**Kick-off: hand-guided air balancer for overhead track**

Builders of assembly lines want a ready-made load balancer to hang in the track they already install. They need a pneumatic rope balancer with a folding arm on an overhead trolley. One operator hooks on a part, floats it and walks it to the next machine.

**Performance**
- Payload 50 kg on a hook, lift 1,400 mm at 0.5 m/s, track travel 3,000 mm.
- Reach at least 2,000 mm all round the trolley without limit; the arm folds through at least 300 degrees.
- 60 lifts an hour, two shifts, indoors at 5 to 40 °C.
- At most 50 N by hand keeps the full load moving.
- The load dial and lever sit at least 900 mm above the hook, so nobody stoops.

**Fit**
- Two facing aluminium U rails: webs 750 mm apart inside, 82 mm between flanges, flanges 32 mm wide and 6 mm thick. A wheel may press on either flange with 2,500 N at most.
- Trolley and arm hang no lower than 500 mm below the running surface.
- Total mass at most 120 kg.
- Dry air at 0.7 to 0.8 MPa from a G3/8 coupling. There is no electricity at the station.

**Safety**
- The hook takes eyes of 12 mm section, and a swinging load must not ride out.
- A load stays up if the air fails, and a burst tube must not drop it.
- Letting go of a load takes both hands.
- With the stop pressed, the arm must not swing on a track 1 degree out of level.
- Static proof load: 125 percent of payload.

**Business**
- 150 a year, at a factory cost of about 4,500 euros.
- We are a sheet-metal and machining shop. There is no money for moulds or dies, and our press brake cannot fold the second wall of a channel if it is more than 120 mm deep.

---

**Sixty kilograms at the end of the arm**

I allow 10 kg for the tool, so the ropes carry 60 × 9.81 = 589 N. Links of 1,170 and 1,030 mm reach 2,200 mm. The load then tilts the slew pivot with 589 × 2.2 = 1,296 N m. The arm's own weight brings that to an estimated 1,770 N m, and the elbow sees about 700 N m. At 240,000 lifts a year, with the arm turning under load, both pivots must be sized for endurance.

**1,400 mm of lift in 500 mm of headroom**

An upright cylinder with a 1,400 mm stroke breaks the headroom limit at once, so the cylinder lies in the outer link and pulls the ropes over sheaves. The number of falls follows from the space. With two falls the stroke is 700 mm, and barrel and rod no longer fit in a 1,030 mm link. With eight, the bore grows to 80 × √2 = 113 mm, but the beam is 92 mm wide inside. Four falls need a 350 mm stroke and an 80 mm bore.

At 0.6 MPa the piston pulls 0.6 × 4,914 mm² = 2,950 N. Divided by four, at 90 percent efficiency, that is 663 N at the hook against 589 N needed. The rod only ever pulls, so 12 mm is enough; buckling plays no part. Two 3 mm stainless ropes run on an 80 mm rope circle. An aluminium guard closes the channel, bears the carriage over most of the stroke and keeps slack ropes in their grooves.

I don't size the cylinder for the proof load. That needs 72.5 × 9.81 = 711 N, so it is hung on with the cylinder shut off.

**A tube for one link, a channel for the other**

With the elbow at a right angle, the outer link twists the inner one with 700 N m. A folded channel 100 mm square and 4 mm thick would see about 450 MPa. A closed S355 tube, 88.9 × 3.2 mm, sees about 20 MPa, and it doubles as the air reservoir. The outer link carries its load in its own plane of symmetry, so there a folded S235 channel works, and its open side lets cylinder and carriage drop in.

The sheet cover's walls are up to 142 mm deep, too deep for our press brake to fold both. Top, rear and one wall are one fold; the other wall is welded in.

**Two pivots with air through the middle**

A slewing ring would be shorter, but it takes too large a share of 4,500 euros. Two standard tapered roller bearings about 128 mm apart carry 1,770 / 0.128 = 13.8 kN each. The load travels round their inner rings, so these sit tight on ground journals. The 60 mm journal sees 84 MPa, and its 4 mm fillet an estimated 140 MPa, against the 175 MPa that S355 endures. A 20 mm flange takes four M12 bolts; the worst carries 1,770 / (2 × 0.095) = 9.3 kN.

The slew is endless, so air passes through the hollow spindle and a rotary union. The elbow turns 340 degrees between polyurethane buffers. Two tubes can therefore lie loose in its hollow pin and twist, which saves a second union.

**Staying in the rails**

The moment tries to tip the trolley. With a wheelbase of 930 mm and 707 mm between wheel centres, the worst wheel carries 180 × 9.81 / 4 + (1,770 / 2) × √(1/0.93² + 1/0.707²) = 2.0 kN. The opposite wheel presses upward with about 1.1 kN. The 80 mm wheels therefore use both flanges, with 2 mm of play. They are polyamide, which spares the aluminium, on two ball bearings each for a light push. Four guide rollers are the same turned piece, stand 748 mm over their rims and run on the webs. The side beams are Z sections whose outward flange lies over the rail and catches the trolley if a wheel fails.

**Keeping the arm still**

One degree of slope turns the arm with 1,770 × sin 1° = 31 N m. A compact 50 mm air cylinder gives 0.7 × 1,963 = 1,374 N. It squeezes a steel disc from both sides through a floating aluminium jaw: 2 × 0.35 × 1,374 × 0.084 = 81 N m at the slew, and nearly as much at the elbow.

**The tool in the operator's hands**

A 25 mm stainless tube puts the dial 1,020 mm above the hook's seat. The tool turns endlessly on a ball bearing, under a three-passage rotary joint sealed by gaps; no seal rubs, so the ropes can hold it still. The hook is 6 mm stainless plate with a bowl 23 mm deep. A sprung latch opens only inward, so a rising load presses it shut.

**Valves that hold and let down**

All valves are bought. A relay valve at the cylinder follows pilot pressures for the empty and the loaded tool. A normally shut holding valve traps the cylinder's air when the supply fails. An air fuse in the cylinder's port closes above 0.6 m/s and then lets the load down at 0.05 m/s. One hand could turn the lever off and then press the lower button, so a second sprung button sits in the head, 640 mm from the lower one and in series with it: release needs the lever off and both buttons held. The dial still gets round them: it vents the load's pilot when one hand turns it down, and the load sinks. A spiral hose with three 4 mm tubes feeds the head.

**Making 150 a year without tooling**

Frames, plates, discs and brackets are laser-cut, with folds where needed. Spindle, hubs, wheels, sheaves and piston are turned; the spindle's two journals, and the two bearing seats of a wheel, are cut in one chucking. The hubs' seats keep stock and are bored after welding, because welding moves them. Head box, jaws and clamps are milled. The barrel is sawn from anodised cylinder tube. At 1,200 wheels and rollers a year, turning beats paying for a mould.

**Building it upside down**

The trolley lies on its back, and the machine is drawn and shipped that way. Spindle and beams are bolted up, wheels fitted, and the inner link is lowered over the spindle and locked with a nut and tab washer. The outer link arrives with cylinder, sheaves and valves fitted; a retainer and a chosen shim set its bearings. The calipers slide over their discs, then the cover goes on. Its tubes have loops, so it lifts 250 mm for service. The rope guide is in halves and can be renewed with the ropes in place.

**Against the brief**

Three changes I call for below aren't in the model yet: the carriage's brake, springs that apply the arm's brakes, and a lock on the dial. All three hold up its release.

- Payload: met by calculation, 663 N against 589 N; it holds down to 80 percent efficiency. Lift: met, 4 × 350 = 1,400 mm. Speed: to be tested.
- Travel: met; the 3,000 mm is set by the track.
- Reach: met, 2,200 mm, endless slew. Fold: met, 340 degrees.
- Lift rate and two-shift duty: to be tested, the welds above all; the pivots' journals stay under their endurance limit by estimate. Temperature: to be tested.
- Hand force: sideways, to be tested. Up and down, missed: 10 percent friction takes 0.1 × 589 = 59 N, and each 0.01 MPa of error in the relay valve adds 0.01 × 4,914 / 4 = 12 N. Together they must stay under 50 N; which seals, bearings and valve get there has to be tested.
- Dial and lever: met, 1,020 mm or more.
- Rail fit: met, 80 mm wheels in 82 mm between flanges and 748 mm over the rollers in 750 mm between webs. Wheel load: met, 2.0 kN.
- Headroom: met, about 435 mm to the lowest knob.
- Mass: estimated at 95 to 110 kg; to be weighed.
- Air only, G3/8: met.
- Hook: a 12 mm eye fits the bowl, which is 24 mm wide; the latch is to be tested.
- Air failure: to be tested, as no valve setting has been tried.
- Burst tube: missed, as I expect a dip of 0.25 to 0.4 m before the fuse catches a load. The carriage needs an overspeed brake that locks it both ways; its size and its room in the channel have to be worked out.
- Two-handed release: missed. By the lever, two sprung buttons 640 mm apart must be held at once, but one hand can turn the dial down and let the load sink. The dial needs a lock that only a hand on the lower handle can hold off; it has yet to be worked out.
- Arm held at 1 degree: met by calculation while the reservoir holds air, missed once it is empty. Springs must apply the brakes and air release them, with at least 1.5 × 31 / (2 × 0.35 × 0.084) = 791 N at the slew; the extra half covers the guesses in friction and moment. The spring has yet to be found: it must still give that force with worn linings, and yield to 0.55 × (1,963 − 201) = 969 N of air, the least that the stop valve passes on. The trolley itself has no brake, and 180 × 9.81 × sin 1° = 31 N may roll it along the track; whether it needs one is a question for the buyer.
- Proof load: to be tested.
- Cost: not costed; parts and hours must be priced against the 4,500 euros before release. Standard bearings, shared wheels and axles, and no tooling serve it.

Weak spots: a load that breaks away kicks the tool upward at about 5 m/s, and setting the lever with an empty hook does so at about 3.5 m/s. The carriage's brake must stop both, and the manual warns of them. Spindle and elbow pin have no second retention: if one breaks, the arm falls. Both must outlast a fatigue test under their full moments before release, and the manual calls for a yearly ultrasonic check for cracks. Shutting off the air doesn't empty the reservoir, which stays charged until its drain cock is opened. The buyer must be asked whether a warning at the cock is enough, or whether the shut-off has to empty it too.

design.py (build123d, millimetres) builds the pieces and their assembly, and ends with product, the parts list, where each made piece names the folder of its shop programs. Its other words: bodies: what moves as one, the first standing still; joins: how the copies of a body hold; joints: a tree, each at 0 in the pose drawn; stops: copies that meet at the end of a range; couples: gears, screws, belts and cables; springs: their two ends; cables: drawn only; order: each copy with the way it comes from, and how far; show: about six seconds of the product at work; stands: false if it is held, hung or bolted down; mounted: what a wall, door or bench holds; part_of: the larger machine; yearly: how many are made in a year; spec: the ratings, loads, sizes and flows of such a product; drives: what moves each axis; tools: tool points with their payload. Part 1 of 4:

FILE: design.py
"""It lies upside down and folded, as it is shipped: in service the trolley is on top and the hook lowest."""
import math
from collections import namedtuple

from build123d import *


inner_length, outer_length = 1170, 1030
inner_angle, outer_angle = 20.8, 205.3
payload, lift_range, falls, track_travel = 50, 1400, 4, 3000
air_bar, pilot_bar, rope_efficiency = 7, 6, 0.9
cup_press, ring_press, polyamide_press = 0.06, 0.015, 0.1  # interference of tapered cups, of other bearing rings in metal, and in polyamide

# Trolley
frame_t, frame_r = 5, 5
beam_length, beam_height, web_y, top_flange, low_flange = 1120, 105, 327, 52, 38
window_w, window_h, window_z = 36, 34, 46
cross_x, cross_flange, cross_y, cross_tab = 203, 55, 310, 45
cross_height = beam_height - frame_t
top_bolt_x, top_bolt_y, web_bolt_x, web_bolt_z = 170, 295, 230, 29
slot_y, slot_z, slot_length, slot_w = (60, 190), 50, 46, 16
plate_x, plate_y, plate_t, plate_bolt_y = 190, 158, 12, (-125, 0, 125)
plate_top = cross_height - frame_t
wheel_x, wheel_z, wheel_d, wheel_from, wheel_to = 465, 69, 80, 15, 38  # the wheels run in facing U rails
axle_d, wheel_bearing_d, wheel_bearing_w, boss_height = 17, 35, 10, 15  # bearings 6003
wheel_web_t, wheel_web_bore, wheel_shim_d = 2, 25, 24
wheel_web_from = boss_height + wheel_bearing_w
roller_x, roller_y, roller_seat = 603, 334, 62
bracket_bolt_x, bracket_bolt_y, cheek_bolt_z = (498, 547), 292, 34
keeper_t, keeper_bolt_y, valve_screw_x, valve_screw_y, hose_d = 2, 350, 28, 295, 10
clip_x, clip_screw_y, inlet_z = -124, 13.5, plate_top - 28

# Slew
flange_side, flange_t, flange_bolt_r = 180, 20, 95
Taper = namedtuple("Taper", "bore outside w cup_w")
main_bearing, top_bearing = Taper(60, 85, 17, 14), Taper(50, 80, 20, 15.5)  # tapered roller bearings 32912 and 32010
spindle_pilot, spindle_step, spindle_collar, spindle_shoulder = 50, 70, 95, 70
shoulder_r, seal_w, tab_washer_t, keyway_w, keyway_depth = 4, 8, 1.25, 8, 3
slew_disc_d, disc_t, slew_disc_z, slew_screw_r = 244, 6, 135, 42
buffer_r, buffer_d, buffer_h, disc_holes = 107, 22, 14, 12
hub_d, hub_from, hub_to = 95, 146, 300
slew_bearing_z = hub_from + seal_w
spindle_top = hub_to + 16
cap_d, cap_from, cap_to = 108, 282, 362
union_port_z, union_port_angle = 334, 150

# Inner link; its tube is the air reservoir
tube_d, tube_wall, tube_z = 88.9, 3.2, 225
tube_end, end_plate_t = inner_length + 45, 4
conduit_d, conduit_from, conduit_to, conduit_angle = 14, 330, 1110, -25
feed_x, feed_y, drain_x, outlet_x, socket_d, socket_length = 200, 85, 146, 1085, 20, 12
socket_r = tube_d / 2 - 4
check_x, regulator_x, filter_x = 186, 99, 33

# Brakes
back_t, back_w, back_gap, guide_d, guide_x, guide_y, guide_reach = 12, 92, 5, 12, 42, 25, 40
brake_side, brake_height, brake_pitch, brake_gap, pad_d, lining_t = 64, 40, 50, 0.5, 22, 2.5
jaw_w, jaw_arm, jaw_spine, jaw_back, jaw_toe, throat_r = 70, 16, 33, 52, -13, 5.5
slew_brake_r, slew_back_z, slew_throat, slew_foot_t = 84, 222, 41, 12
elbow_brake_r, elbow_back_z, elbow_throat, elbow_foot_t = 82, 216, 33, 6

# Elbow
elbow_bearing, elbow_bearing_z = Taper(45, 68, 15, 12), (183, 268)  # tapered roller bearings 32909
pin_bore, pin_shoulder, pin_collar, pin_stub = 18, 55, 80, 50
shim_t, retainer_d, retainer_t, retainer_screw_r = 0.5, 56, 6, 16
elbow_hub_d, elbow_hub_from, elbow_hub_to = 78, 175, elbow_bearing_z[1] + seal_w
elbow_cap_from, cap_way_z, cap_way_angles = 158, 167, (135, 45)
elbow_disc_d, elbow_disc_z, elbow_screw_r, elbow_hole_r = 210, 279, 34.5, 98
stop_r, stop_angle, stop_t, stop_w, stop_z, stop_pad_d, stop_pad_t, dog_angle = 200, 10, 25, 20, 283, 20, 15, 7.5

# Outer link, along x from the elbow
arm_w, arm_t, arm_from, arm_to = 100, 4, 298, 398
arm_rear, tip_top, tip_low, top_plate_from, bridge_to, bridge_t = -35, 1048, 1023, 790, 33, 8
arm_z, arm_inside = (arm_from + arm_to) / 2, arm_w / 2 - arm_t
tip_slant = math.degrees(math.atan2(tip_top - tip_low, arm_to - arm_from))
tip_cap_t, tip_cap_play, tip_screw_z, tip_screw_back = 2, 0.2, (312, 386), 11
cover_t, cover_low, cover_top, cover_knee, cover_slope, cover_run = 1.5, 377, 519, 163, 8.5, 649
cover_chamfer = (46, 38)
cover_screw_x, cover_screw_z = (6, 396, 786), 386
knob_s, plug_s, gauge_s = 125, 195, 262  # along the cover's slope, from its knee
rating_x, rating_z, rating_w, rating_h = 88, 456, 118, 112
edge_s, edge_screw_y, edge_t = cover_run - 8, 36, 4
valve_plate_t, valve_plate_screw, relay_x, pilot_valve_x, holding_x = 3, (12, 37), 115, (185, 243, 296), 356

# Lift: the cylinder draws a carriage, and each rope has four falls
cylinder_bore, barrel_wall, rod_d, piston_length, pad_t = 80, 3, 12, 24, 3
stroke = lift_range / falls
barrel_from, spigot, rear_flange, front_flange, bulkhead_t, tie_pitch, tie_length = 45, 10, 10, 20, 8, 70, 430
barrel_to = barrel_from + 2 * (spigot + pad_t) + piston_length + stroke
lead_in, lead_angle, vent_d = 2, 30, 2.5
bulkhead_x, bulkhead_screws = barrel_to + front_flange, [(y, z) for y in (-29, 29) for z in (-12, 12)]
lift_in = 500  # rope that can still be drawn in
piston_x = barrel_from + spigot + pad_t + lift_in / falls
rod_thread, rod_length, rod_tail, rod_nose, rod_flats, eye_gap, eye_reach, eye_t = 10, 400, 38, 25, 10, 7, 46, 15
rod_ground_d = rod_d - 0.07  # hard chrome brings it to 12 f7
rod_x = piston_x + piston_length
carriage_x = rod_x + rod_length + eye_gap + eye_reach
rope_d, rope_r, sheave_d, sheave_w = 3, 40, 89, 8
sheave_pin_d, sheave_bearing_d, sheave_bearing_w, spacer_w, middle_w, pack_play = 15, 28, 7, 2, 8, 1  # bearings 6902
sheave_step = sheave_bearing_w + spacer_w
tip_x = outer_length - rope_r
tip_seats = [middle_w / 2 + k * sheave_step for k in (0, 1)]
carriage_seats = [eye_t / 2 + sheave_step + k * sheave_step for k in (0, 1)]
tip_rope_y = [y + sheave_w / 2 for y in tip_seats]
carriage_rope_y = [y - sheave_w / 2 for y in carriage_seats]
terminal_from, anchor_x, anchor_length, anchor_y, anchor_z = 975, 1003, 20, 26.5, arm_z + rope_r
anchor_screws = [(x, 39) for x in (982, 998)]
guard_t, guard_lap, guard_tongue, guard_screw_y, ear_screw_y = 6, 14, 32, (24, 36), 40
guide_h, guide_w, frame_sheet, guide_screw, guide_washer_t, tie_y, frame_y = 16, 16, 2, (8, 26), 0.8, 60, 80
connector_x, connector_y, connector_z, connector_length, connector_screw = 850, 20, 12, 50, (11, -24)
guide_top = arm_to + frame_sheet + guide_h

# Head, along x toward the hook
head_at, head_yaw, head_roll, second_roll = (-234, 146, 124), -3.5, 2, -7
box_length, box_w, box_h, box_end, box_wall, lid_t = 125, 78, 158, 10, 6, 3
lid_screws = [(-box_length / 2 + x * (box_length / 2 - 6), z * (box_h / 2 - 6)) for x in (-1, 1) for z in (-1, 1)]
head_gauge_x, dial_x, dial_z, selector_x, selector_z, release_x, release_z = -45, -82, -8, -92, 54, -28, -50
gauge_body, gauge_screw_r, tube_way_y, tube_way_z = 42, 26, (-14, 16), 34
name_x, name_length, name_w, name_rivet_y = -101, 56, 22, 23
neck_d, neck_length, swivel_d = 46, 35, 70
neck_nose, shaft_d, shaft_bore, shaft_head, shaft_flats = 31, 25, 16, 32, 21
swivel_from, swivel_length, swivel_seat, swivel_bearing_d, swivel_bearing_w = box_length + neck_length + 5, 53, 4, 47, 12  # bearing 6005, shielded
swivel_to = swivel_from + swivel_length
rotary_d, rotary_length, rotary_thread, rotary_ports = 34, 43, (20, 1.5), [(75, 37), (-90, 42), (105, 47)]  # each port's angle, and its height in the housing
tray_d, tray_t, tray_screw_r, lug_gap, yoke_t, thimble_reach, thimble_y = 120, 4, 29.5, 36, 5, 34, 12
stem_d, stem_wall, stem_from, stem_to, stem_bolt_x, sleeve_from, sleeve_bolt_x = 25, 2, 6, 836, 20, 700, 820
hook_t, hook_pin_x, holder_length, hook_shank_y = 6, 14, 28, -8
clamp_x, clamp_length, clamp_h, clamp_t, clamp_screws = 541, 30, 70, 18, [(x, z) for x in (-8, 8) for z in (-26, 26)]
bar_d, handle_at, handle_angle, handle_length, handle_depth = 22, (-14, 69), 38, 160, 18
handle_screws = [(-30, 14), (-30, -14)]
second_corner, second_angle, second_length, bar_r, grip_length = 91, 18, 222, 44, 115

# Safety latch of the hook, with its spring and the beak that it shuts on
latch_at, latch_angle, latch_length, latch_lap, beak_land, beak_t, beak_r = (33, -5), 18, 56, 4, 7, 5, 1
latch_t, latch_play, latch_rise, latch_h, latch_ear, latch_web_from = 1, 0.3, 6.5, 7.5, 4, 7
pivot_d, pivot_length, pivot_thread, pivot_thread_length = 4, 16, 3, 6
wire_d, wire_bend_r, wire_hole, wire_reach, coil_r, coil_pitch, coil_turns = 1, 2, 1.5, 2, 3, 1.1, 5
fixed_leg, latch_leg, leg_slant, spring_preload = 9, 15, 6, 25

# Threads: pitch of the metric ones; diameter and pitch of ISO 228 pipe threads
PITCH = {3: 0.5, 4: 0.7, 5: 0.8, 6: 1, 8: 1.25, 10: 1.5, 12: 1.75}
GUIDE_THREAD, G18, G14, G38 = (14, 1.5), (9.73, 0.907), (13.16, 1.337), (16.66, 1.337)
CORE = {3: 2.5, 4: 3.3, 5: 4.2, 6: 5, 8: 6.8, 10: 8.5, 12: 10.2, G18[0]: 8.8, G14[0]: 11.8, G38[0]: 15.25}
X, Y, Z = Vector(1, 0, 0), Vector(0, 1, 0), Vector(0, 0, 1)
UP = (Align.CENTER, Align.CENTER, Align.MIN)
SIDES = (1, -1)


# ---------------------------------------------------------------- sketches and holes
def outline(*corners):
    """A face through corners (x, y). A third number rounds that corner, or chamfers it if negative."""
    spots, turns = [Vector(c[0], c[1]) for c in corners], []
    for k, corner in enumerate(corners):
        p, size = spots[k], corner[2] if len(corner) > 2 else 0
        a, b = (spots[k - 1] - p).normalized(), (spots[(k + 1) % len(spots)] - p).normalized()
        half_angle = math.radians(a.get_angle(b)) / 2
        back = size / math.tan(half_angle) if size > 0 else -size
        crown = p + (a + b).normalized() * (size / math.sin(half_angle) - size) if size > 0 else None
        turns.append((p + a * back, crown, p + b * back))
    edges = []
    for (start, crown, end), after in zip(turns, turns[1:] + turns[:1]):
        if crown:
            edges.append(Edge.make_three_point_arc(start, crown, end))
        elif (end - start).length > 1e-6:
            edges.append(Edge.make_line(start, end))
        if (after[0] - end).length > 1e-6:
            edges.append(Edge.make_line(end, after[0]))
    face = Face(Wire(edges))
    return face if face.normal_at().Z > 0 else -face


def rectangle(x0, y0, x1, y1, r=0):
    return outline((x0, y0, r), (x1, y0, r), (x1, y1, r), (x0, y1, r))


def half_section(*corners):
    """Corners (radius, z) of a piece that is turned about z."""
    return Plane.XZ * outline(*corners)


def ring_section(bore, outside, z0, z1, edge=0):
    return Plane.XZ * rectangle(bore / 2, z0, outside / 2, z1, -edge)


def folded(path, t, r):
    """Section of a bent sheet: one face follows path, the metal lies to its left, bends have the inner radius r."""
    spots = [Vector(*p) for p in path]
    lefts = [Z.cross((b - a).normalized()) for a, b in zip(spots, spots[1:])]
    near, far = [], []
    for p, a, b in zip(spots, lefts[:1] + lefts, lefts + lefts[-1:]):
        turn, q = a.cross(b).Z, p + (a + b) * (t / (1 + a.dot(b)))
        radii = (0, 0) if abs(turn) < 1e-6 else (r + t, r) if turn > 0 else (r, r + t)
        near.append((p.X, p.Y, radii[0]))
        far.append((q.X, q.Y, radii[1]))
    return outline(*near, *far[::-1])


def polar(r, angle, z=0):
    return Vector(r * math.cos(math.radians(angle)), r * math.sin(math.radians(angle)), z)


def toward(at, way, x_dir=None):
    """The place whose z axis points that way."""
    return Location(Plane(Vector(at), x_dir=x_dir, z_dir=way))


Bore = namedtuple("Bore", "at along d depth tap tap_depth pitch sink ream", defaults=(0, 0, 0, 0, 0))


def plain(at, along, d, depth, sink=0, ream=False):
    return Bore(Vector(at), Vector(along), d, depth, sink=sink, ream=ream)


def tapped(at, along, thread, length, depth=None):
    """A tapped hole; thread is a metric size, or (diameter, pitch)."""
    size, pitch = thread if isinstance(thread, tuple) else (thread, PITCH[thread])
    return Bore(Vector(at), Vector(along), CORE.get(size, size - pitch), depth or length + 3 * pitch, size, length, pitch)


def drill(bores):
    """Drills these holes in the piece that is being built."""
    for b in bores:
        r, mouth = b.d / 2, max(b.d, b.tap, b.sink) / 2
        steps = [(mouth, b.tap_depth), (r, b.tap_depth)] if b.tap else [(mouth, 0), (r, mouth - r)] if b.sink else []
        tool = half_section((0, -0.5), (mouth, -0.5), *steps, (r, b.depth), (0, b.depth + 0.6 * r))
        add(Solid.revolve(tool, 360, Axis.Z).moved(toward(b.at, b.along)), mode=Mode.SUBTRACT)


def pierce(plane, spots, d, reach=20):
    """Round holes through the wall that lies on plane."""
    with Locations(plane), Locations(*spots):
        Hole(d / 2, reach)


def stub(at, way, d, length, mode=Mode.ADD):
    """A round boss, or with SUBTRACT a port, on the piece that is being built."""
    with Locations(toward(at, way)):
        Cylinder(d / 2, length, align=UP, mode=mode)


def port(at, way, d, depth=6):
    stub(at, way, d, depth, Mode.SUBTRACT)


def hexagon(flats, z=0):
    return Plane.XY.offset(z) * outline(*[tuple(polar(flats / math.sqrt(3), 60 * k))[:2] for k in range(6)])


def mirrored(spots):
    return [(x, side * y) for x, y in spots for side in SIDES]


def ring_groove(r, z, depth, width):
    """Corners of an O-ring groove in a wall of radius r, in rising z."""
    return [(r, z - width / 2), (r + depth, z - width / 2), (r + depth, z + width / 2), (r, z + width / 2)]


def rope_groove(rim, root, z):
    """Corners of the round-bottomed groove for the rope, in rising z."""
    flank, r = math.radians(15), rope_d / 2 + 0.1
    point = root + r - r / math.sin(flank)
    wide = (rim - point) * math.tan(flank)
    return [(rim, z - wide), (point, z, r), (rim, z + wide)]


# ---------------------------------------------------------------- trolley
beam_holes = [tapped((0, keeper_bolt_y - web_y, frame_t), -Z, 4, frame_t)]


def make_side_beam():
    """Z section; y points outward from the web. In service the low flange lies over the rail, and lands on it if a wheel fails."""
    end = beam_length / 2
    with BuildPart() as beam:
        section = folded([(-top_flange, beam_height), (0, beam_height), (0, frame_t), (low_flange, frame_t)][::-1], frame_t, frame_r)
        extrude(Plane.YZ * section, end, both=True)
        for side in SIDES:
            extrude(outline((side * end, low_flange), (side * (end - 16), low_flange), (side * end, low_flange - 16)), frame_t, mode=Mode.SUBTRACT)
        top, web = Plane.XY.offset(beam_height), Plane.XZ
        for spots, d in (([(top_bolt_x, top_bolt_y), (267, 290), (427, 290)], 11), ([(x, bracket_bolt_y) for x in bracket_bolt_x], 9), ([(valve_screw_x, valve_screw_y), (50, 302)], 5.5)):
            pierce(top, [(side * x, y - web_y) for x, y in spots for side in SIDES], d)
        for x, z, d in ((wheel_x, wheel_z, 13), (web_bolt_x, web_bolt_z, 11), (bracket_bolt_x[1], cheek_bolt_z, 9), (bracket_bolt_x[1], 62, 6.6)):
            pierce(web, [(x, z), (-x, z)], d, 6)
        extrude(web * rectangle(-window_w / 2, window_z - window_h / 2, window_w / 2, window_z + window_h / 2, 2.5), frame_t, both=True, mode=Mode.SUBTRACT)
        drill(beam_holes)
    return beam.part


def make_cross_member():
    """Channel, open toward the middle; its end tabs lie on the webs of the beams."""
    tab_y = web_y - frame_t
    with BuildPart() as member:
        extrude(Plane.XZ * folded([(-cross_flange, 0), (0, 0), (0, cross_height), (-cross_flange, cross_height)], frame_t, frame_r), cross_y, both=True)
        tabs = folded([(cross_tab, tab_y), (-frame_t, tab_y), (-frame_t, -tab_y), (cross_tab, -tab_y)], frame_t, frame_r)
        extrude(Plane.XY.offset(web_bolt_z - 17) * tabs, 50)
        pierce(Plane.XY.offset(cross_height), [(top_bolt_x - cross_x, y) for y in (-top_bolt_y, *plate_bolt_y, top_bolt_y)], 11)
        for side in SIDES:
            pierce(Plane.XZ.offset(side * tab_y), [(web_bolt_x - cross_x, web_bolt_z)], 11, 6)
        for y in [side * y for y in slot_y for side in SIDES]:  # hose ways
            extrude(Plane.YZ * rectangle(y - slot_w / 2, slot_z - slot_length / 2, y + slot_w / 2, slot_z + slot_length / 2, slot_w / 2), frame_t, both=True, mode=Mode.SUBTRACT)
    return member.part


centre_plate_holes = [tapped((side * top_bolt_x, y, plate_top), -Z, 10, plate_t) for side in SIDES for y in plate_bolt_y]
clip_holes = [plain((x, y, plate_top), -Z, 6.6, plate_t + 1) for x, y in mirrored([(clip_x, clip_screw_y)])]
flange_holes = [tapped(polar(flange_bolt_r, 90 * k, plate_top), Z, 12, flange_t) for k in range(4)]


def make_centre_plate():
    with BuildPart() as plate:
        extrude(Plane.XY.offset(plate_top) * rectangle(-plate_x, -plate_y, plate_x, plate_y, 6), -plate_t)
        top = Plane.XY.offset(plate_top)
        pierce(top, [(0, 0)], spindle_pilot + 0.5)
        pierce(top, [(b.at.X, b.at.Y) for b in flange_holes], 13.5)
        pierce(top, [(x * 76, y * 76) for x in SIDES for y in SIDES], 17.5)  # spare holes
        drill(centre_plate_holes + clip_holes)
    return plate.part


def make_axle_boss(d=68, height=12):
    """Carries the axle; its nose bears on the inner ring only."""
    r = axle_d / 2 + 0.02
    with BuildPart() as boss:
        revolve(half_section((r, 0, -0.5), (d / 2, 0, -0.5), (d / 2, height, -1), (11, height), (11, boss_height, -0.3), (r, boss_height, -0.5)), Axis.Z)
    return boss.part


def make_roller_spacer():
    return make_axle_boss(30, 12)


def make_wheel():
    """Running wheel and guide roller; a bearing is pressed in from each side, and the web between their outer rings holds it both ways when the polyamide has swollen."""
    r, seat = wheel_d / 2, (wheel_bearing_d - polyamide_press) / 2
    with BuildPart() as wheel:
        revolve(half_section((seat, wheel_from, -0.8), (r, wheel_from, 2.5), (r, wheel_to, 2.5), (seat, wheel_to, -0.8)), Axis.Z)
        revolve(ring_section(wheel_web_bore, wheel_bearing_d, wheel_web_from, wheel_web_from + wheel_web_t), Axis.Z)
    return wheel.part


axle_head = wheel_web_from + wheel_web_t + wheel_bearing_w
axle_socket = plain((0, 0, axle_head + 3.5), -Z, 8, 9)


def make_axle():
    r, top = axle_d / 2, axle_socket.at.Z
    with BuildPart() as axle:
        revolve(half_section((0, -22), (6, -22, -1.2), (6, -2), (4.8, -2), (4.8, 2), (r, 2, -0.8), (r, axle_head), (11, axle_head), (11, axle_head + 0.6),
                             (17, axle_head + 0.6), (17, top, -1), (0, top)), Axis.Z)
        drill([axle_socket])
        extrude(hexagon(8, top), -6, mode=Mode.SUBTRACT)
    return axle.part


def make_roller_bracket(side=1):
    """Strap from under the beam's top flange down to the seat of the guide roller."""
    step, y0, y1, end, low = beam_length / 2 + 12, bracket_bolt_y - 15, bracket_bolt_y + 15, roller_x + 22, roller_seat - frame_t
    with BuildPart() as bracket:
        path = [(step + 12, roller_seat), (step, roller_seat), (step, cross_height), (bracket_bolt_x[0] - 15, cross_height)]
        extrude(Plane.XZ.offset(-y1) * folded(path, frame_t, frame_r), y1 - y0)
        extrude(Plane.XY.offset(low) * outline((step + 8, y0), (end - 18, y0), (end, y1, 5), (end, roller_y + 19, 8), (step + 8, roller_y + 19, 5)), frame_t)
        pierce(Plane.XY.offset(cross_height), [(x, bracket_bolt_y) for x in bracket_bolt_x], 9)
        pierce(Plane.XY.offset(roller_seat), [(roller_x, roller_y)], 13)
        if side < 0:
            mirror(about=Plane.XZ, mode=Mode.REPLACE)
    return bracket.part


def make_left_roller_bracket():
    return make_roller_bracket(-1)


def make_bracket_cheek():
    """Gusset under the roller's seat, bolted to the web."""
    x, top = bracket_bolt_x[1], roller_seat - frame_t
    with BuildPart() as cheek:
        extrude(Plane.XZ * outline((x - 14, 20, 3), (roller_x - 15, 20, 3), (roller_x + 19, 38, 3), (roller_x + 19, top), (x - 14, top, 3)), frame_t / 2, both=True)
        pierce(Plane.XZ, [(x, cheek_bolt_z)], 9)
    return cheek.part


def make_keeper():
    """Plated stirrup before the far beam's window."""
    w, high = window_w / 2 + 5, 52
    with BuildPart() as keeper:
        extrude(Plane.XZ * folded([(-w, high), (-w, 0), (w, 0), (w, high)], keeper_t, keeper_t), 17, both=True)
        # The cheeks are stepped for the rail's flange, which passes between the wheels and the low flange
        extrude(Plane.YZ * outline((17, 11), (17, high), (-10, high), (-10, 11, 3)), w, both=True, mode=Mode.SUBTRACT)
        pierce(Plane.XY, [(0, 0)], 4.5)
    return keeper.part


# ---------------------------------------------------------------- slew
slew_screw_holes = [tapped(polar(slew_screw_r, 30 + 60 * k, slew_disc_z), -Z, 5, 11) for k in range(6)]
spindle_ports = [tapped((0, 0, z), way, G38, 13, 116) for z, way in ((spindle_top, -Z), (plate_top - 10, Z))]


journals = [(main_bearing.bore + ring_press, hub_from + shoulder_r, slew_bearing_z + main_bearing.w + 4), (top_bearing.bore + ring_press, hub_to - top_bearing.w - 8, hub_to - 2.5)]


def make_spindle(stock=0):
    """Hollow for the air. The moment of 1770 N m gives 84 MPa on the large journal and 140 MPa in its fillet, under the 175 MPa that S355 endures.
    The load turns round the cones, so both are tight on ground journals. The locknut runs on M50 x 1.5, and the keyway takes the tab of its washer."""
    r, low, step = top_bearing.bore / 2, plate_top - 10, plate_top + flange_t
    (main, _, main_to), (top, top_from, top_to) = [(d / 2 + stock, start, end) for d, start, end in journals]
    waist = main_bearing.bore / 2 - 0.25
    with BuildPart() as spindle:
        revolve(half_section((0, low), (spindle_pilot / 2, low, -1), (spindle_pilot / 2, plate_top), (spindle_step / 2, plate_top, -1), (spindle_step / 2, step),
                             (spindle_collar / 2, step), (spindle_collar / 2, slew_disc_z, -0.5), (spindle_shoulder / 2, slew_disc_z), (spindle_shoulder / 2, hub_from),
                             (main, hub_from, shoulder_r), (main, main_to), (waist, main_to + 1), (waist, top_from - 10), (top, top_from), (top, top_to - 1), (r, top_to),
                             (r - 1.2, top_to), (r - 1.2, hub_to), (r, hub_to), (r, spindle_top, -1.2), (0, spindle_top)), Axis.Z)
        keyway = rectangle(hub_to - keyway_w / 2, -keyway_w / 2, spindle_top + keyway_w, keyway_w / 2, keyway_w / 2)
        extrude(Plane((r + 1, 0, 0), x_dir=Z, z_dir=X) * keyway, -keyway_depth - 1, mode=Mode.SUBTRACT)
        drill(spindle_ports + slew_screw_holes)
    return spindle.part


def make_abutment_ring(bore, outside):
    """Bridges the fillet of a shoulder and backs the cone; the seal runs on it."""
    r = bore / 2 + 0.05
    with BuildPart() as ring:
        revolve(half_section((r, 0, -shoulder_r), (outside / 2, 0), (outside / 2, seal_w, -1), (r, seal_w, -0.5)), Axis.Z)
    return ring.part


def make_slew_ring():
    return make_abutment_ring(main_bearing.bore, spindle_shoulder)


def make_spindle_flange():
    with BuildPart() as flange:
        with BuildSketch(Plane.XY.offset(plate_top)):
            RectangleRounded(flange_side, flange_side, 15, rotation=45)
            Circle(spindle_step / 2 + 0.2, mode=Mode.SUBTRACT)
        extrude(amount=flange_t)
        drill(flange_holes)
    return flange.part


disc_top = slew_disc_z + disc_t
buffer_holes = [tapped(polar(buffer_r, (k + 0.5) * 360 / disc_holes, disc_top), -Z, 8, disc_t) for k in range(disc_holes)]
slew_disc_holes = [plain(b.at + Z * disc_t, -Z, 5.5, disc_t + 1, sink=11.3) for b in slew_screw_holes]


def make_slew_disc():
    """Brake disc; two buffers are parked in its ring of holes. Nothing strikes them: the slew is endless."""
    with BuildPart() as disc:
        revolve(ring_section(spindle_shoulder + 0.4, slew_disc_d, slew_disc_z, disc_top), Axis.Z)
        drill(buffer_holes + slew_disc_holes)
    return disc.part


dowel_holes = [plain(((hub_d + top_bearing.outside) / 4, 0, hub_to), -Z, 2.97, 7, ream=True)]


def make_slew_hub(stock=0):
    """Its seats are bored after welding, and keep stock until then."""
    r, (main, top) = hub_d / 2, [(bearing.outside - cup_press) / 2 - stock for bearing in (main_bearing, top_bearing)]
    low, high, relief, bore = slew_bearing_z + main_bearing.w, hub_to - top_bearing.w, main_bearing.outside / 2 - 4, top_bearing.outside / 2 - 4
    with BuildPart() as hub:
        revolve(half_section((main, hub_from, -1 - stock), (r, hub_from, -1), (r, hub_to, -1), (top, hub_to, -1 - stock), (top, high), (bore, high),
                             (bore, low + 4), (relief, low + 4), (relief, low), (main, low)), Axis.Z)
        drill(dowel_holes)
    return hub.part


cap_holes = [plain(polar(cap_d / 2, union_port_angle, union_port_z), -polar(1, union_port_angle), 14, 16), plain(dowel_holes[0].at, Z, 3.3, 4)]


def make_hub_cap():
    """A dowel turns it with the hub; it turns the union by the outlet, which also keeps it from dropping."""
    r, seat, inside = cap_d / 2, hub_d / 2 - 0.04, top_bearing.outside / 2
    with BuildPart() as cap:
        revolve(half_section((seat, cap_from, -1), (r, cap_from, -0.5), (r, cap_to, 24), (0, cap_to), (0, cap_to - 7), (inside - 14, cap_to - 7), (inside, cap_to - 21),
                             (inside, hub_to), (seat, hub_to)), Axis.Z)
        drill(cap_holes)
    return cap.part


# ---------------------------------------------------------------- inner link, along x from the slew axis
socket_places = [toward((feed_x, socket_r, tube_z), Y), toward((drain_x, 0, tube_z + socket_r), Z), toward((outlet_x, socket_r, tube_z), Y, -Z)]
tube_holes = [plain((x, tube_d / 2, tube_z), -Y, socket_d + 0.25, 8) for x in (feed_x, outlet_x)] + [plain((drain_x, 0, tube_z + tube_d / 2), -Z, socket_d + 0.25, 8)]
tube_from, cope_d, cross_bore_d = 15, hub_d + 0.2, elbow_hub_d + 0.2


def make_inner_tube():
    with BuildPart() as tube:
        with BuildSketch(Plane.YZ.offset(tube_from)), Locations((0, tube_z)):
            Circle(tube_d / 2)
            Circle(tube_d / 2 - tube_wall, mode=Mode.SUBTRACT)
        extrude(amount=tube_end - tube_from)
        pierce(Plane.XY.offset(tube_z), [(0, 0)], cope_d, tube_d)
        pierce(Plane.XY.offset(tube_z), [(inner_length, 0)], cross_bore_d, tube_d)
        drill(tube_holes)
    return tube.part


def make_end_plate():
    """Lies half inside the tube, which leaves a corner for the weld."""
    with BuildPart() as plate:
        Cylinder(tube_d / 2 - tube_wall - 0.15, end_plate_t)
    return plate.part


socket_thread = tapped((0, 0, socket_length), -Z, G14, socket_length)


def make_port_socket():
    with BuildPart() as socket:
        revolve(half_section((0, 0), (socket_d / 2, 0, -0.5), (socket_d / 2, socket_length, -0.5), (0, socket_length)), Axis.Z)
        drill([socket_thread])
    return socket.part


def make_tube(d, wall, length):
    with BuildPart() as tube:
        with BuildSketch():
            Circle(d / 2)
            Circle(d / 2 - wall, mode=Mode.SUBTRACT)
        extrude(amount=length)
    return tube.part


def make_conduit():
    return make_tube(conduit_d, 1.5, conduit_to - conduit_from)


def make_elbow_hub(stock=0):
    """Its seats are bored after welding, and keep stock until then."""
    r, seat, bore = elbow_hub_d / 2, (elbow_bearing.outside - cup_press) / 2 - stock, elbow_bearing.outside / 2 - 3
    low, high = elbow_bearing_z[0] + elbow_bearing.w, elbow_bearing_z[1] - elbow_bearing.w
    with BuildPart() as hub:
        revolve(half_section((seat, elbow_hub_to, -1 - stock), (r, elbow_hub_to, -0.8), (r, elbow_hub_from, -0.8), (seat, elbow_hub_from, -1 - stock),
                             (seat, low), (bore, low), (bore, high), (seat, high)), Axis.Z)
    return hub.part


elbow_cap_holes = [plain(polar(elbow_hub_d / 2, a, cap_way_z), -polar(1, a), 10.5, 11) for a in cap_way_angles]


def make_elbow_cap():
    """Shuts the hub; the two tubes that run through the pin come out at its side."""
    z, r, seat = elbow_hub_from, elbow_hub_d / 2, elbow_bearing.outside / 2
    with BuildPart() as cap:
        revolve(half_section((0, elbow_cap_from), (r, elbow_cap_from, 2), (r, z), (seat, z), (seat, z + 6, -0.6), (seat - 3, z + 6, -0.5),
                             (seat - 3, elbow_cap_from + 2.5), (0, elbow_cap_from + 2.5)), Axis.Z)
        drill(elbow_cap_holes)
    return cap.part


stop_holes = [tapped((0, stop_w / 2, stop_z), -Y, 6, stop_w)]


def make_elbow_stop():
    """Saddle on the inner tube, with a buffer on each side."""
    w, r = stop_w / 2, stop_pad_d / 2
    side = [(w + 12, tube_z), (w + 12, stop_z - r - 6), (w, stop_z - r - 1), (w, stop_z + r + 1, 2)]
    with BuildPart() as stop:
        extrude(Plane.YZ * outline(*side, *[(-y, *rest) for y, *rest in side[::-1]]), stop_t / 2, both=True)
        pierce(Plane.YZ, [(0, tube_z)], tube_d, stop_t)
        drill(stop_holes)
    return stop.part


# Brakes, built about the brake cylinder's axis: x points away from the pivot, z from the caliper plate toward the disc
brake_screws = [(x * brake_pitch / 2, y * brake_pitch / 2) for x in SIDES for y in SIDES]
slew_reach, elbow_reach = slew_back_z - disc_top, elbow_disc_z - elbow_back_z
jaw_seat = back_gap + brake_height
guide_threads = [tapped((x, y, -back_t), Z, GUIDE_THREAD, back_t) for x, y in mirrored([(guide_x, guide_y)])]


def caliper_outline(root, w):
    return outline((root, -w / 2), (jaw_back + 2, -w / 2, 5), (jaw_back + 2, w / 2, 5), (root, w / 2))


def make_slew_caliper_plate():
    """Welded on the hub; it carries the two guide bolts on which the caliper floats."""
    with BuildPart() as plate:
        extrude(caliper_outline(30 - slew_brake_r, back_w), -back_t)
        pierce(Plane.XY, [(-slew_brake_r, 0)], cope_d)
        pierce(Plane.XY, [(14, 0), *mirrored([(-22, 33)])], 8.5)  # spare holes
        drill(guide_threads)
    return plate.part


def make_elbow_caliper_plate():
    """Welded on the end plate."""
    with BuildPart() as plate:
        extrude(caliper_outline(tube_end + end_plate_t / 2 - inner_length - elbow_brake_r, jaw_w), -back_t)
        drill(guide_threads)
    return plate.part


guide_socket = plain((0, 0, 8), -Z, 8, 6)


def make_guide_bolt():
    """Screwed through the caliper plate; its greased tip runs 35 deep in the jaw."""
    r, tip, end, top = GUIDE_THREAD[0] / 2, guide_d / 2 - 0.1, -back_t - guide_reach, guide_socket.at.Z
    with BuildPart() as bolt:
        revolve(half_section((0, end), (tip, end, -1), (tip, -back_t), (r, r - tip - back_t), (r, -2.5), (tip, -2.5), (tip, 0), (9.5, 0), (9.5, top, -1), (0, top)), Axis.Z)
        drill([guide_socket])
        extrude(hexagon(guide_socket.d, top), -5, mode=Mode.SUBTRACT)
    return bolt.part


jaw_holes = [plain((b.at.X, b.at.Y, back_gap), Z, guide_d, guide_reach, sink=guide_d + 1, ream=True) for b in guide_threads]
jaw_holes += [plain((0, 0, jaw_seat), Z, pad_d, jaw_arm + 2, sink=pad_d + 1, ream=True)] + [tapped((x, y, jaw_seat), Z, 6, jaw_arm) for x, y in brake_screws]


def jaw_foot(reach):
    return reach + disc_t + brake_gap + lining_t


def make_jaw(reach, throat, foot_t):
    """One piece from the cylinder's seat round the rim of the disc to the lining. The pad runs in its bore, which keeps the drag off the piston rod."""
    near, foot, inner = jaw_seat + jaw_arm, jaw_foot(reach), -brake_side / 2
    with BuildPart() as jaw:
        extrude(Plane.XZ * outline((inner, jaw_seat), (jaw_spine, jaw_seat), (jaw_spine, back_gap), (jaw_back, back_gap), (jaw_back, foot + foot_t), (jaw_toe, foot + foot_t),
                                   (jaw_toe, foot), (throat, foot, throat_r), (throat, near, throat_r), (inner, near)), jaw_w / 2, both=True)
        drill(jaw_holes)
    return jaw.part


def make_slew_jaw():
    return make_jaw(slew_reach, slew_throat, slew_foot_t)


def make_elbow_jaw():
    """Its foot is thin, so that the outer link passes 4 mm over it."""
    return make_jaw(elbow_reach, elbow_throat, elbow_foot_t)


# ---------------------------------------------------------------- outer link, along x from the elbow axis
pin_from, pin_to = elbow_bearing_z[0] - shim_t, arm_to + 2
elbow_disc_top = elbow_disc_z + disc_t
elbow_screw_holes = [tapped(polar(elbow_screw_r, 30 + 60 * k, elbow_disc_top), Z, 5, arm_from - elbow_disc_top) for k in range(6)]
retainer_threads = [tapped(polar(retainer_screw_r, 45 + 90 * k, pin_from), Z, 5, 13) for k in range(4)]


def make_elbow_pin():
    """Hollow for two tubes. The moment of 700 N m gives 80 MPa on the journal and 135 MPa in its fillet."""
    r, bore = elbow_bearing.bore / 2, pin_bore / 2
    with BuildPart() as pin:
        revolve(half_section((bore, pin_from, -0.8), (r, pin_from, -1), (r, elbow_hub_to, shoulder_r), (pin_shoulder / 2, elbow_hub_to), (pin_shoulder / 2, elbow_disc_top),
                             (pin_collar / 2, elbow_disc_top, -0.5), (pin_collar / 2, arm_from), (pin_stub / 2, arm_from), (pin_stub / 2, pin_to, -1), (bore, pin_to, -0.8)), Axis.Z)
        drill(elbow_screw_holes + retainer_threads)
    return pin.part


def make_elbow_ring():
    return make_abutment_ring(elbow_bearing.bore, pin_shoulder)


retainer_holes = [plain(b.at - Z * retainer_t, Z, 5.5, retainer_t + 1, sink=11.3) for b in retainer_threads]


def make_pin_retainer():
    """The outer link hangs on it. It is screwed hard on the pin's end, and a shim sets the bearings."""
    with BuildPart() as retainer:
        revolve(ring_section(pin_bore, retainer_d, pin_from - retainer_t, pin_from), Axis.Z)
        drill(retainer_holes)
    return retainer.part


elbow_disc_holes = [plain(b.at - Z * disc_t, Z, 5.5, disc_t + 1, sink=11.3) for b in elbow_screw_holes]
spare_holes = [tapped(polar(elbow_hole_r, (k + 0.5) * 360 / disc_holes, elbow_disc_z), Z, 8, disc_t) for k in range(disc_holes)]


def make_elbow_disc():
    """Brake disc; its ring of holes is spare."""
    with BuildPart() as disc:
        revolve(ring_section(pin_shoulder + 0.4, elbow_disc_d, elbow_disc_z, elbow_disc_top), Axis.Z)
        drill(spare_holes + elbow_disc_holes)
    return disc.part


def make_stop_dog():
    """Welded under the outer beam; each flank meets its buffer squarely."""
    flank = [polar(stop_r + s * stop_t / 2, -stop_angle) + polar(stop_w / 2 + stop_pad_t, 90 - stop_angle) for s in (-1, 1)]
    with BuildPart() as dog:
        extrude(Plane.XY.offset(arm_from) * outline(*[(p.X, p.Y, 1) for p in flank], *[(p.X, -p.Y, 1) for p in flank[::-1]]), -stop_t)
    return dog.part


def tip_at(z):
    return tip_low + (z - arm_from) * math.tan(math.radians(tip_slant))


cover_screw_holes = [tapped((x, side * arm_w / 2, cover_screw_z), Y * -side, 4, arm_t, arm_t + 1) for x in cover_screw_x for side in SIDES]
tip_screw_holes = [tapped((tip_at(z) - tip_screw_back, side * arm_w / 2, z), Y * -side, 4, arm_t, arm_t + 1) for z in tip_screw_z for side in SIDES]


def make_outer_beam():
    """Channel, open toward the cover."""
    w = arm_w / 2
    with BuildPart() as beam:
        extrude(Plane.YZ.offset(arm_rear) * folded([(-w, arm_to), (-w, arm_from), (w, arm_from), (w, arm_to)], arm_t, arm_t), tip_top - arm_rear)
        low = arm_from + 2 * arm_t
        extrude(Plane.XZ * outline((tip_at(low), arm_from), (tip_top, arm_from), (tip_top, arm_to), (tip_at(low), low)), w, both=True, mode=Mode.SUBTRACT)
        pierce(Plane.XY.offset(arm_from), [(0, 0)], pin_stub + 0.4)
        pierce(Plane.XZ, [(tip_x, arm_z)], sheave_pin_d + 0.3, arm_w)
        drill(cover_screw_holes + tip_screw_holes)
    return beam.part


def make_rear_plate():
    w = arm_w / 2
    with BuildPart() as plate:
        extrude(Plane.YZ.offset(arm_rear) * outline((-w, arm_from, 2 * arm_t), (w, arm_from, 2 * arm_t), (w, arm_to), (-w, arm_to)), -arm_t)
    return plate.part


bridge_holes = [tapped((x, y, arm_to), -Z, 6, bridge_t) for x, y in mirrored([valve_plate_screw])]


def make_pin_bridge():
    """Second support of the elbow pin; its corners let the nuts of the cylinder pass."""
    side = [(arm_rear, arm_inside), (bridge_to - 11, arm_inside), (bridge_to - 11, 28), (bridge_to, 17)]
    with BuildPart() as bridge:
        extrude(Plane.XY.offset(arm_to) * outline(*side, *[(x, -y) for x, y in side[::-1]]), -bridge_t)
        pierce(Plane.XY.offset(arm_to), [(0, 0)], pin_stub + 0.4)
        drill(bridge_holes)
    return bridge.part


guard_z, guard_screw_x = arm_to - arm_t, (bulkhead_x + bulkhead_t / 2, top_plate_from + guard_lap / 2)
guard_rear_holes = [tapped((x, y, guard_z), -Z, 4, 10) for x, y in mirrored([(guard_screw_x[0], guard_screw_y[0])])]
ear_holes = [tapped((x, y, arm_to), -Z, 4, 9) for x, y in mirrored([(guard_screw_x[0], ear_screw_y)])]


def make_bulkhead():
    """Takes the pull of the cylinder, which drops into its slot. The rope guard and the valve plate are screwed on its edge."""
    w, low, slot, step = arm_inside, arm_from + arm_t, 15.2, guard_tongue + 1
    side = [(w, low, -4), (w, arm_to), (step, arm_to), (step, guard_z), (slot, guard_z, -2), (slot, arm_z - slot, slot)]
    with BuildPart() as bulkhead:
        wall = Plane.YZ.offset(bulkhead_x)
        extrude(wall * outline(*side, *[(-y, *rest) for y, *rest in side[::-1]]), bulkhead_t)
        pierce(wall, [(y, arm_z + z) for y, z in bulkhead_screws], 6.6)
        drill(guard_rear_holes + ear_holes)
    return bulkhead.part


guard_front_holes = [tapped((x, y, arm_to), -Z, 4, arm_t) for x, y in mirrored([(guard_screw_x[1], guard_screw_y[1])])]
guide_screw_holes = [tapped((outer_length + side * x, y, arm_to), -Z, 4, arm_t) for side in SIDES for x, y in mirrored([guide_screw])]
connector_holes = [tapped((connector_x + connector_screw[0], connector_y + connector_screw[1], arm_to), -Z, 4, arm_t)]


def rope_slot(z):
    return Plane.XY.offset(z) * rectangle(outer_length - 6, -14, outer_length + 6, 14, 5)


def make_top_plate():
    with BuildPart() as plate:
        extrude(Plane.XY.offset(arm_to) * rectangle(top_plate_from, -arm_inside, tip_top, arm_inside), -arm_t)
        extrude(rope_slot(arm_to), -arm_t, mode=Mode.SUBTRACT)
        pierce(Plane.XY.offset(arm_to), mirrored(anchor_screws), 5.5)
        drill(guide_screw_holes + connector_holes + guard_front_holes)
    return plate.part


guard_holes = [plain((b.at.X, b.at.Y, guard_z + guard_t), -Z, 4.5, guard_t + 1) for b in guard_rear_holes + guard_front_holes]
guard_rebate = top_plate_from - 0.5


def make_rope_guard(blank=False):
    """Shuts the channel from the bulkhead to the top plate: over most of the stroke it bears the carriage's shoes and keeps slack ropes in their grooves."""
    w, shoulder, end = arm_inside - 0.8, bulkhead_x + bulkhead_t + 2, top_plate_from + guard_lap
    side = [(shoulder, 14), (bulkhead_x, 16), (bulkhead_x, guard_tongue), (shoulder, guard_tongue), (shoulder, w), (end, w, 2)]
    with BuildPart() as guard:
        extrude(Plane.XY.offset(guard_z) * outline(*side, *[(x, -y, *rest) for x, y, *rest in side[::-1]]), guard_t)
        if not blank:
            extrude(Plane.XY.offset(guard_z) * rectangle(guard_rebate, -arm_w, end + 1, arm_w), arm_t, mode=Mode.SUBTRACT)
            drill(guard_holes)
    return guard.part


def make_tip_cap():
    w, gap = arm_w / 2 + tip_cap_play, tip_cap_t + 0.3
    slant = Plane((tip_low, 0, arm_from), x_dir=polar(1, 0).rotate(Axis.Y, tip_slant), z_dir=Z.rotate(Axis.Y, tip_slant))
    with BuildPart() as cap:
        section = folded([(-21, w), (gap, w), (gap, -w), (-21, -w)], tip_cap_t, tip_cap_t)
        extrude(slant.offset(1) * section, (arm_to - arm_from) / math.cos(math.radians(tip_slant)) - 6.5)
        pierce(Plane.XZ, [(b.at.X, b.at.Z) for b in tip_screw_holes[::2]], 4.5, arm_w)
    return cap.part


cover_plane = Plane((cover_knee, 0, cover_top), x_dir=X.rotate(Axis.Y, cover_slope), z_dir=Z.rotate(Axis.Y, cover_slope))
cover_y = arm_w / 2 + cover_t
gauge_screws = [tuple(polar(gauge_screw_r, 120 * k))[:2] for k in range(3)]
rating_rivets = [(rating_x + x * (rating_w / 2 - 5), rating_z + z * (rating_h / 2 - 5)) for x in SIDES for z in SIDES]


def on_cover(s, depth=0):
    p = cover_plane.from_local_coords((s, 0, -depth))
    return p.X, p.Z


def cover_side(drop):
    """Outline of a side wall; its top edge lies drop under the slope."""
    t, rear, (run, fall) = cover_t, arm_rear - arm_t, cover_chamfer
    top = [on_cover(4, drop), on_cover(4, drop + 1), on_cover(-6, drop + 1), (cover_knee - 24, cover_top - t)] if drop > t else [(cover_knee - 0.1, cover_top - t)]
    return outline(on_cover(cover_run, drop), *top, (rear + run - 1, cover_top - t), (rear, cover_top - fall - 0.75), (rear, cover_low), (on_cover(cover_run, 46)[0], cover_low))


cover_screws = [(x, cover_screw_z) for x in cover_screw_x]


def make_cover():
    """Top, rear and the wall with the rating plate are one fold; the seams are welded and dressed. Its holes have play, so the beam alone bears the load."""
    t, rear, bend, (run, fall) = cover_t, arm_rear - arm_t, 2 * cover_t, cover_chamfer
    far = Plane.XZ.offset(cover_y)
    with BuildPart() as cover:
        angle = folded([(cover_y, -bend - 1), (cover_y, 0), (-cover_y, 0)], t, t)
        extrude(Plane(cover_plane.from_local_coords((4, 0, 0)), x_dir=Y, z_dir=cover_plane.x_dir) * angle, cover_run - 4)
        extrude(far * folded([on_cover(4), (cover_knee, cover_top), (cover_knee - 10, cover_top)], t, t), bend - 2 * cover_y)
        strip = folded([(cover_knee - 6, cover_top), (rear - t + run, cover_top), (rear - t, cover_top - fall), (rear - t, cover_low)], t, t)
        extrude(far * strip, t + 0.2 - 2 * cover_y)
        extrude(Plane.XZ.offset(-cover_y) * cover_side(bend), t)
        pierce(Plane.XZ.offset(-cover_y), cover_screws, 5, 3)
        pierce(Plane.XZ.offset(-cover_y), rating_rivets, 3.1, 3)
        for s, d in ((knob_s, 28.5), (plug_s, 28.5), (gauge_s, gauge_body + 1)):
            pierce(cover_plane, [(s, 0)], d, 3)
        pierce(cover_plane, [(gauge_s + x, y) for x, y in gauge_screws], 3.4, 3)
        pierce(cover_plane, mirrored([(edge_s, edge_screw_y)]), 4.5, 3)
    return cover.part


edge_holes = [tapped((x, y, -cover_t), -Z, 4, edge_t) for x, y in mirrored([(edge_s, edge_screw_y)])]


def make_cover_edge():
    """Stiffens the open end of the cover, where the hoses leave."""
    with BuildPart() as edge:
        extrude(Plane.XY.offset(-cover_t) * rectangle(2 * edge_s - cover_run, -arm_inside, cover_run, arm_inside, 2), -edge_t)
        drill(edge_holes)
    return edge.part


def make_cover_wall():
    # Welded in, since the brake can't fold a second wall this deep
    with BuildPart() as wall:
        extrude(Plane.XZ.offset(cover_y) * cover_side(cover_t), -cover_t)
        pierce(Plane.XZ.offset(cover_y), cover_screws, 5, 3)
    return wall.part


def make_rating_plate():
    face = Plane.XZ.offset(-cover_y)
    with BuildPart() as plate:
        extrude(face * rectangle(rating_x - rating_w / 2, rating_z - rating_h / 2, rating_x + rating_w / 2, rating_z + rating_h / 2, 3), -1)
        pierce(face, rating_rivets, 3.1)
    return plate.part


valve_feet = {relay_x: 18, **{x: 12 for x in pilot_valve_x}, holding_x: 15}
valve_screws = mirrored(valve_feet.items())


def make_valve_plate():
    """Lies on the beam from the pin bridge to the bulkhead; its notches clear the pin and the cylinder's two ports."""
    w, rear, front, notch = arm_w / 2 - 0.5, valve_plate_screw[0] - 10, bulkhead_x + bulkhead_t + 1, pin_stub / 2 + 2
    side = [(barrel_from + 8, notch, 6), (rear, notch), (rear, w, 4), (front, w, 3), (front, guard_tongue + 2), (barrel_to - 22, guard_tongue + 2, 6)]
    with BuildPart() as plate:
        top = Plane.XY.offset(arm_to)
        extrude(top * outline(*side, *[(x, -y, *rest) for x, y, *rest in side[::-1]]), valve_plate_t)
        pierce(top, mirrored([valve_plate_screw]), 6.6)
        pierce(top, valve_screws, 5.5)
        pierce(top, [(b.at.X, b.at.Y) for b in ear_holes], 4.5)
    return plate.part


# ---------------------------------------------------------------- lift cylinder and ropes, built about z
barrel_r, barrel_length = cylinder_bore / 2 + barrel_wall, barrel_to - barrel_from

spigot_r, ring_root, spigot_ring_z, cap_blank_r = cylinder_bore / 2 - 0.15, cylinder_bore / 2 - 2.55, 5.5, 59
tie_spots = [(x * tie_pitch / 2, y * tie_pitch / 2) for x in SIDES for y in SIDES]


def make_barrel():
    """Drawn and anodised cylinder tube of 80 mm bore. Four tie rods hold it between its caps; each mouth leads the seals in."""
    r = cylinder_bore / 2
    mouth = r + lead_in * math.tan(math.radians(lead_angle))
    with BuildPart() as barrel:
        revolve(half_section((r, lead_in), (mouth, 0), (barrel_r, 0), (barrel_r, barrel_length), (mouth, barrel_length), (r, barrel_length - lead_in)), Axis.Z)
    return barrel.part


def cap_square():
    return rectangle(-barrel_r, -barrel_r, barrel_r, barrel_r, 6)


def cap_rim(flange):
    """Corners of a cap as it is turned, from the back of its flange to the end of its spigot."""
    return [(cap_blank_r, -flange), (cap_blank_r, 0), (spigot_r, 0), *ring_groove(spigot_r, spigot_ring_z, ring_root - spigot_r, 4), (spigot_r, spigot, -0.8)]


nut_room_d, nut_room_depth = 24, 15
sense_port = tapped((-14, barrel_r, -rear_flange / 2), -Y, 5, 10, 26)
rear_cap_holes = [plain((x, y, -rear_flange), Z, 6.6, rear_flange + 1) for x, y in tie_spots]
rear_cap_holes += [plain((0, 0, -rear_flange), Z, vent_d, rear_flange), sense_port, plain((sense_port.at.X, 19, spigot), -Z, 3, spigot + rear_flange / 2)]


def make_rear_cap(blank=False):
    """The stop of the raised tool. The room behind the piston breathes only by the small vent, which holds a rising tool to 0.7 m/s and cushions it."""
    floor = spigot - nut_room_depth
    with BuildPart() as cap:
        revolve(half_section((0, -rear_flange), *cap_rim(rear_flange), (nut_room_d / 2, spigot, -0.5), (nut_room_d / 2, floor), (0, floor)), Axis.Z)
        if not blank:
            extrude(cap_square(), 2 * spigot, both=True, mode=Mode.INTERSECT)
            drill(rear_cap_holes)
    return cap.part


air_port_z, air_way_r, bush_z, bush_d, bush_length, rod_seal_w = -front_flange / 2, 24, -front_flange - 6, 18, 16, 4.5
front_cap_holes = [tapped((0, barrel_r, air_port_z), -Y, G14, 12, 20), plain((0, air_way_r, spigot), -Z, 6, spigot - air_port_z)]
tie_threads = [tapped((x, y, 0), -Z, 6, 14) for x, y in tie_spots]
bulkhead_holes = [tapped((y, z, -front_flange), Z, 6, 14) for y, z in bulkhead_screws]


def make_front_cap(blank=False):
    """Carries the air port, and in one open bore the rod's lip seal and the bush behind it."""
    bore, floor = rod_d / 2 + 0.25, bush_z + bush_length + rod_seal_w + 0.5
    with BuildPart() as cap:
        revolve(half_section((bush_d / 2, bush_z, -1), (15, bush_z, -0.8), (15, -front_flange), *cap_rim(front_flange), (bore, spigot, -0.5), (bore, floor), (bush_d / 2, floor)), Axis.Z)
        if not blank:
            extrude(cap_square(), 2 * front_flange, both=True, mode=Mode.INTERSECT)
            drill(front_cap_holes + tie_threads + bulkhead_holes)
    return cap.part


piston_seal_z, piston_seal_root, piston_seal_w, band_z, band_w = 18, 70, 5, 7.5, 10
piston_thread = tapped((0, 0, piston_length), -Z, rod_thread, piston_length)


def make_piston():
    """Screwed on the rod with sealant, and locked by a nut."""
    r = cylinder_bore / 2 - 0.3
    with BuildPart() as piston:
        revolve(half_section((0, 0), (r, 0, -0.8), *ring_groove(r, band_z, -1.25, band_w + 0.2), *ring_groove(r, piston_seal_z, piston_seal_root / 2 - r, piston_seal_w + 0.5),
                             (r, piston_length, -0.8), (0, piston_length)), Axis.Z)
        drill([piston_thread])
    return piston.part


rod_flat_z, rod_lead = (rod_length - 10, rod_length - 2), (0.25, 1.5)


def make_piston_rod():
    """Ground and hard-chromed, with its own M10 threads. Its tail goes through the seal first, so the spanner flats never meet the lip."""
    r, screw, end = rod_ground_d / 2, rod_thread / 2, rod_length + rod_nose
    with BuildPart() as rod:
        revolve(half_section((0, -rod_tail), (screw, -rod_tail), (screw, 0), (r - rod_lead[0], 0), (r, rod_lead[1]), (r, rod_length), (screw, rod_length), (screw, end), (0, end)), Axis.Z)
        for side in SIDES:
            extrude(Plane.XZ * rectangle(side * rod_flats / 2, rod_flat_z[0], side * rod_d, rod_flat_z[1]), rod_d, both=True, mode=Mode.SUBTRACT)
    return rod.part


def make_stop_pad():
    with BuildPart() as pad:
        revolve(ring_section(56, 74, 0, pad_t), Axis.Z)
    return pad.part


eye_holes = [plain((0, 0, eye_t / 2), -Z, sheave_pin_d - 0.03, eye_t + 2, ream=True), tapped((-eye_reach, 0, 0), X, rod_thread, rod_nose - eye_gap + 3)]


def make_carriage_eye():
    with BuildPart() as eye:
        extrude(outline((-eye_reach, -11), (0, -15), (15, -15, 12), (15, 15, 12), (0, 15), (-eye_reach, 11)), eye_t / 2, both=True)
        drill(eye_holes)
    return eye.part


def make_carriage_pin():
    end = arm_inside - 1
    with BuildPart() as pin:
        revolve(half_section((0, -end), (sheave_pin_d / 2, -end, -0.8), (sheave_pin_d / 2, end, -0.8), (0, end)), Axis.Z)
    return pin.part


shoe_y, shoe_play = carriage_seats[1] + spacer_w, 0.8  # the play outlasts the tolerance and coat of the folded channel


def make_carriage_shoe():
    """Slides in the channel and keeps the sheaves upright; its step passes the tips of the cover screws."""
    r, bore, face = arm_inside - shoe_play, sheave_pin_d / 2 - 0.04, arm_inside - shoe_play - shoe_y
    with BuildPart() as shoe:
        revolve(half_section((bore, 0, -0.5), (r, 0, -0.5), (r, face - 2.5, -1), (30, face - 2.5), (30, face, -0.5), (bore, face, -0.5)), Axis.Z)
    return shoe.part


def make_sheave():
    """Captive between its neighbours. The rims pass 1.5 mm from the channel's floor, the rope guard and the top plate; the ropes run on at 3 degrees or less."""
    r, seat = sheave_d / 2, (sheave_bearing_d - polyamide_press) / 2
    with BuildPart() as sheave:
        revolve(half_section((seat, 0, -0.5), (r, 0, -0.3), *rope_groove(r, rope_r - rope_d / 2 - 0.1, sheave_w / 2), (r, sheave_w, -0.3), (seat - 2, sheave_w, -0.3),
                             (seat - 2, sheave_bearing_w), (seat, sheave_bearing_w)), Axis.Z)
    return sheave.part


def make_sheave_spacer(length=middle_w):
    with BuildPart() as spacer:
        revolve(ring_section(sheave_pin_d + 0.1, 19, 0, length, 0.3), Axis.Z)
    return spacer.part


tip_spacer_y = tip_seats[1] + sheave_bearing_w


def make_tip_spacer():
    """Leaves play for the folded, welded and coated channel."""
    return make_sheave_spacer(arm_inside - pack_play / 2 - tip_spacer_y)


tip_axle_threads = [tapped((0, 0, side * arm_w / 2), Z * -side, 8, 19) for side in SIDES]


def make_tip_axle():
    """Lies in both walls of the beam; its two screws only keep it there."""
    end = arm_w / 2
    with BuildPart() as axle:
        revolve(half_section((0, -end), (sheave_pin_d / 2, -end, -0.8), (sheave_pin_d / 2, end, -0.8), (0, end)), Axis.Z)
        drill(tip_axle_threads)
    return axle.part


anchor_h = 2 * (arm_to - arm_t - anchor_z)
anchor_bore = [plain((anchor_x, anchor_y, 0), X, 6.4, anchor_length + 1)]
anchor_threads = [tapped((x, y, anchor_h / 2), -Z, 5, anchor_h) for x, y in anchor_screws]
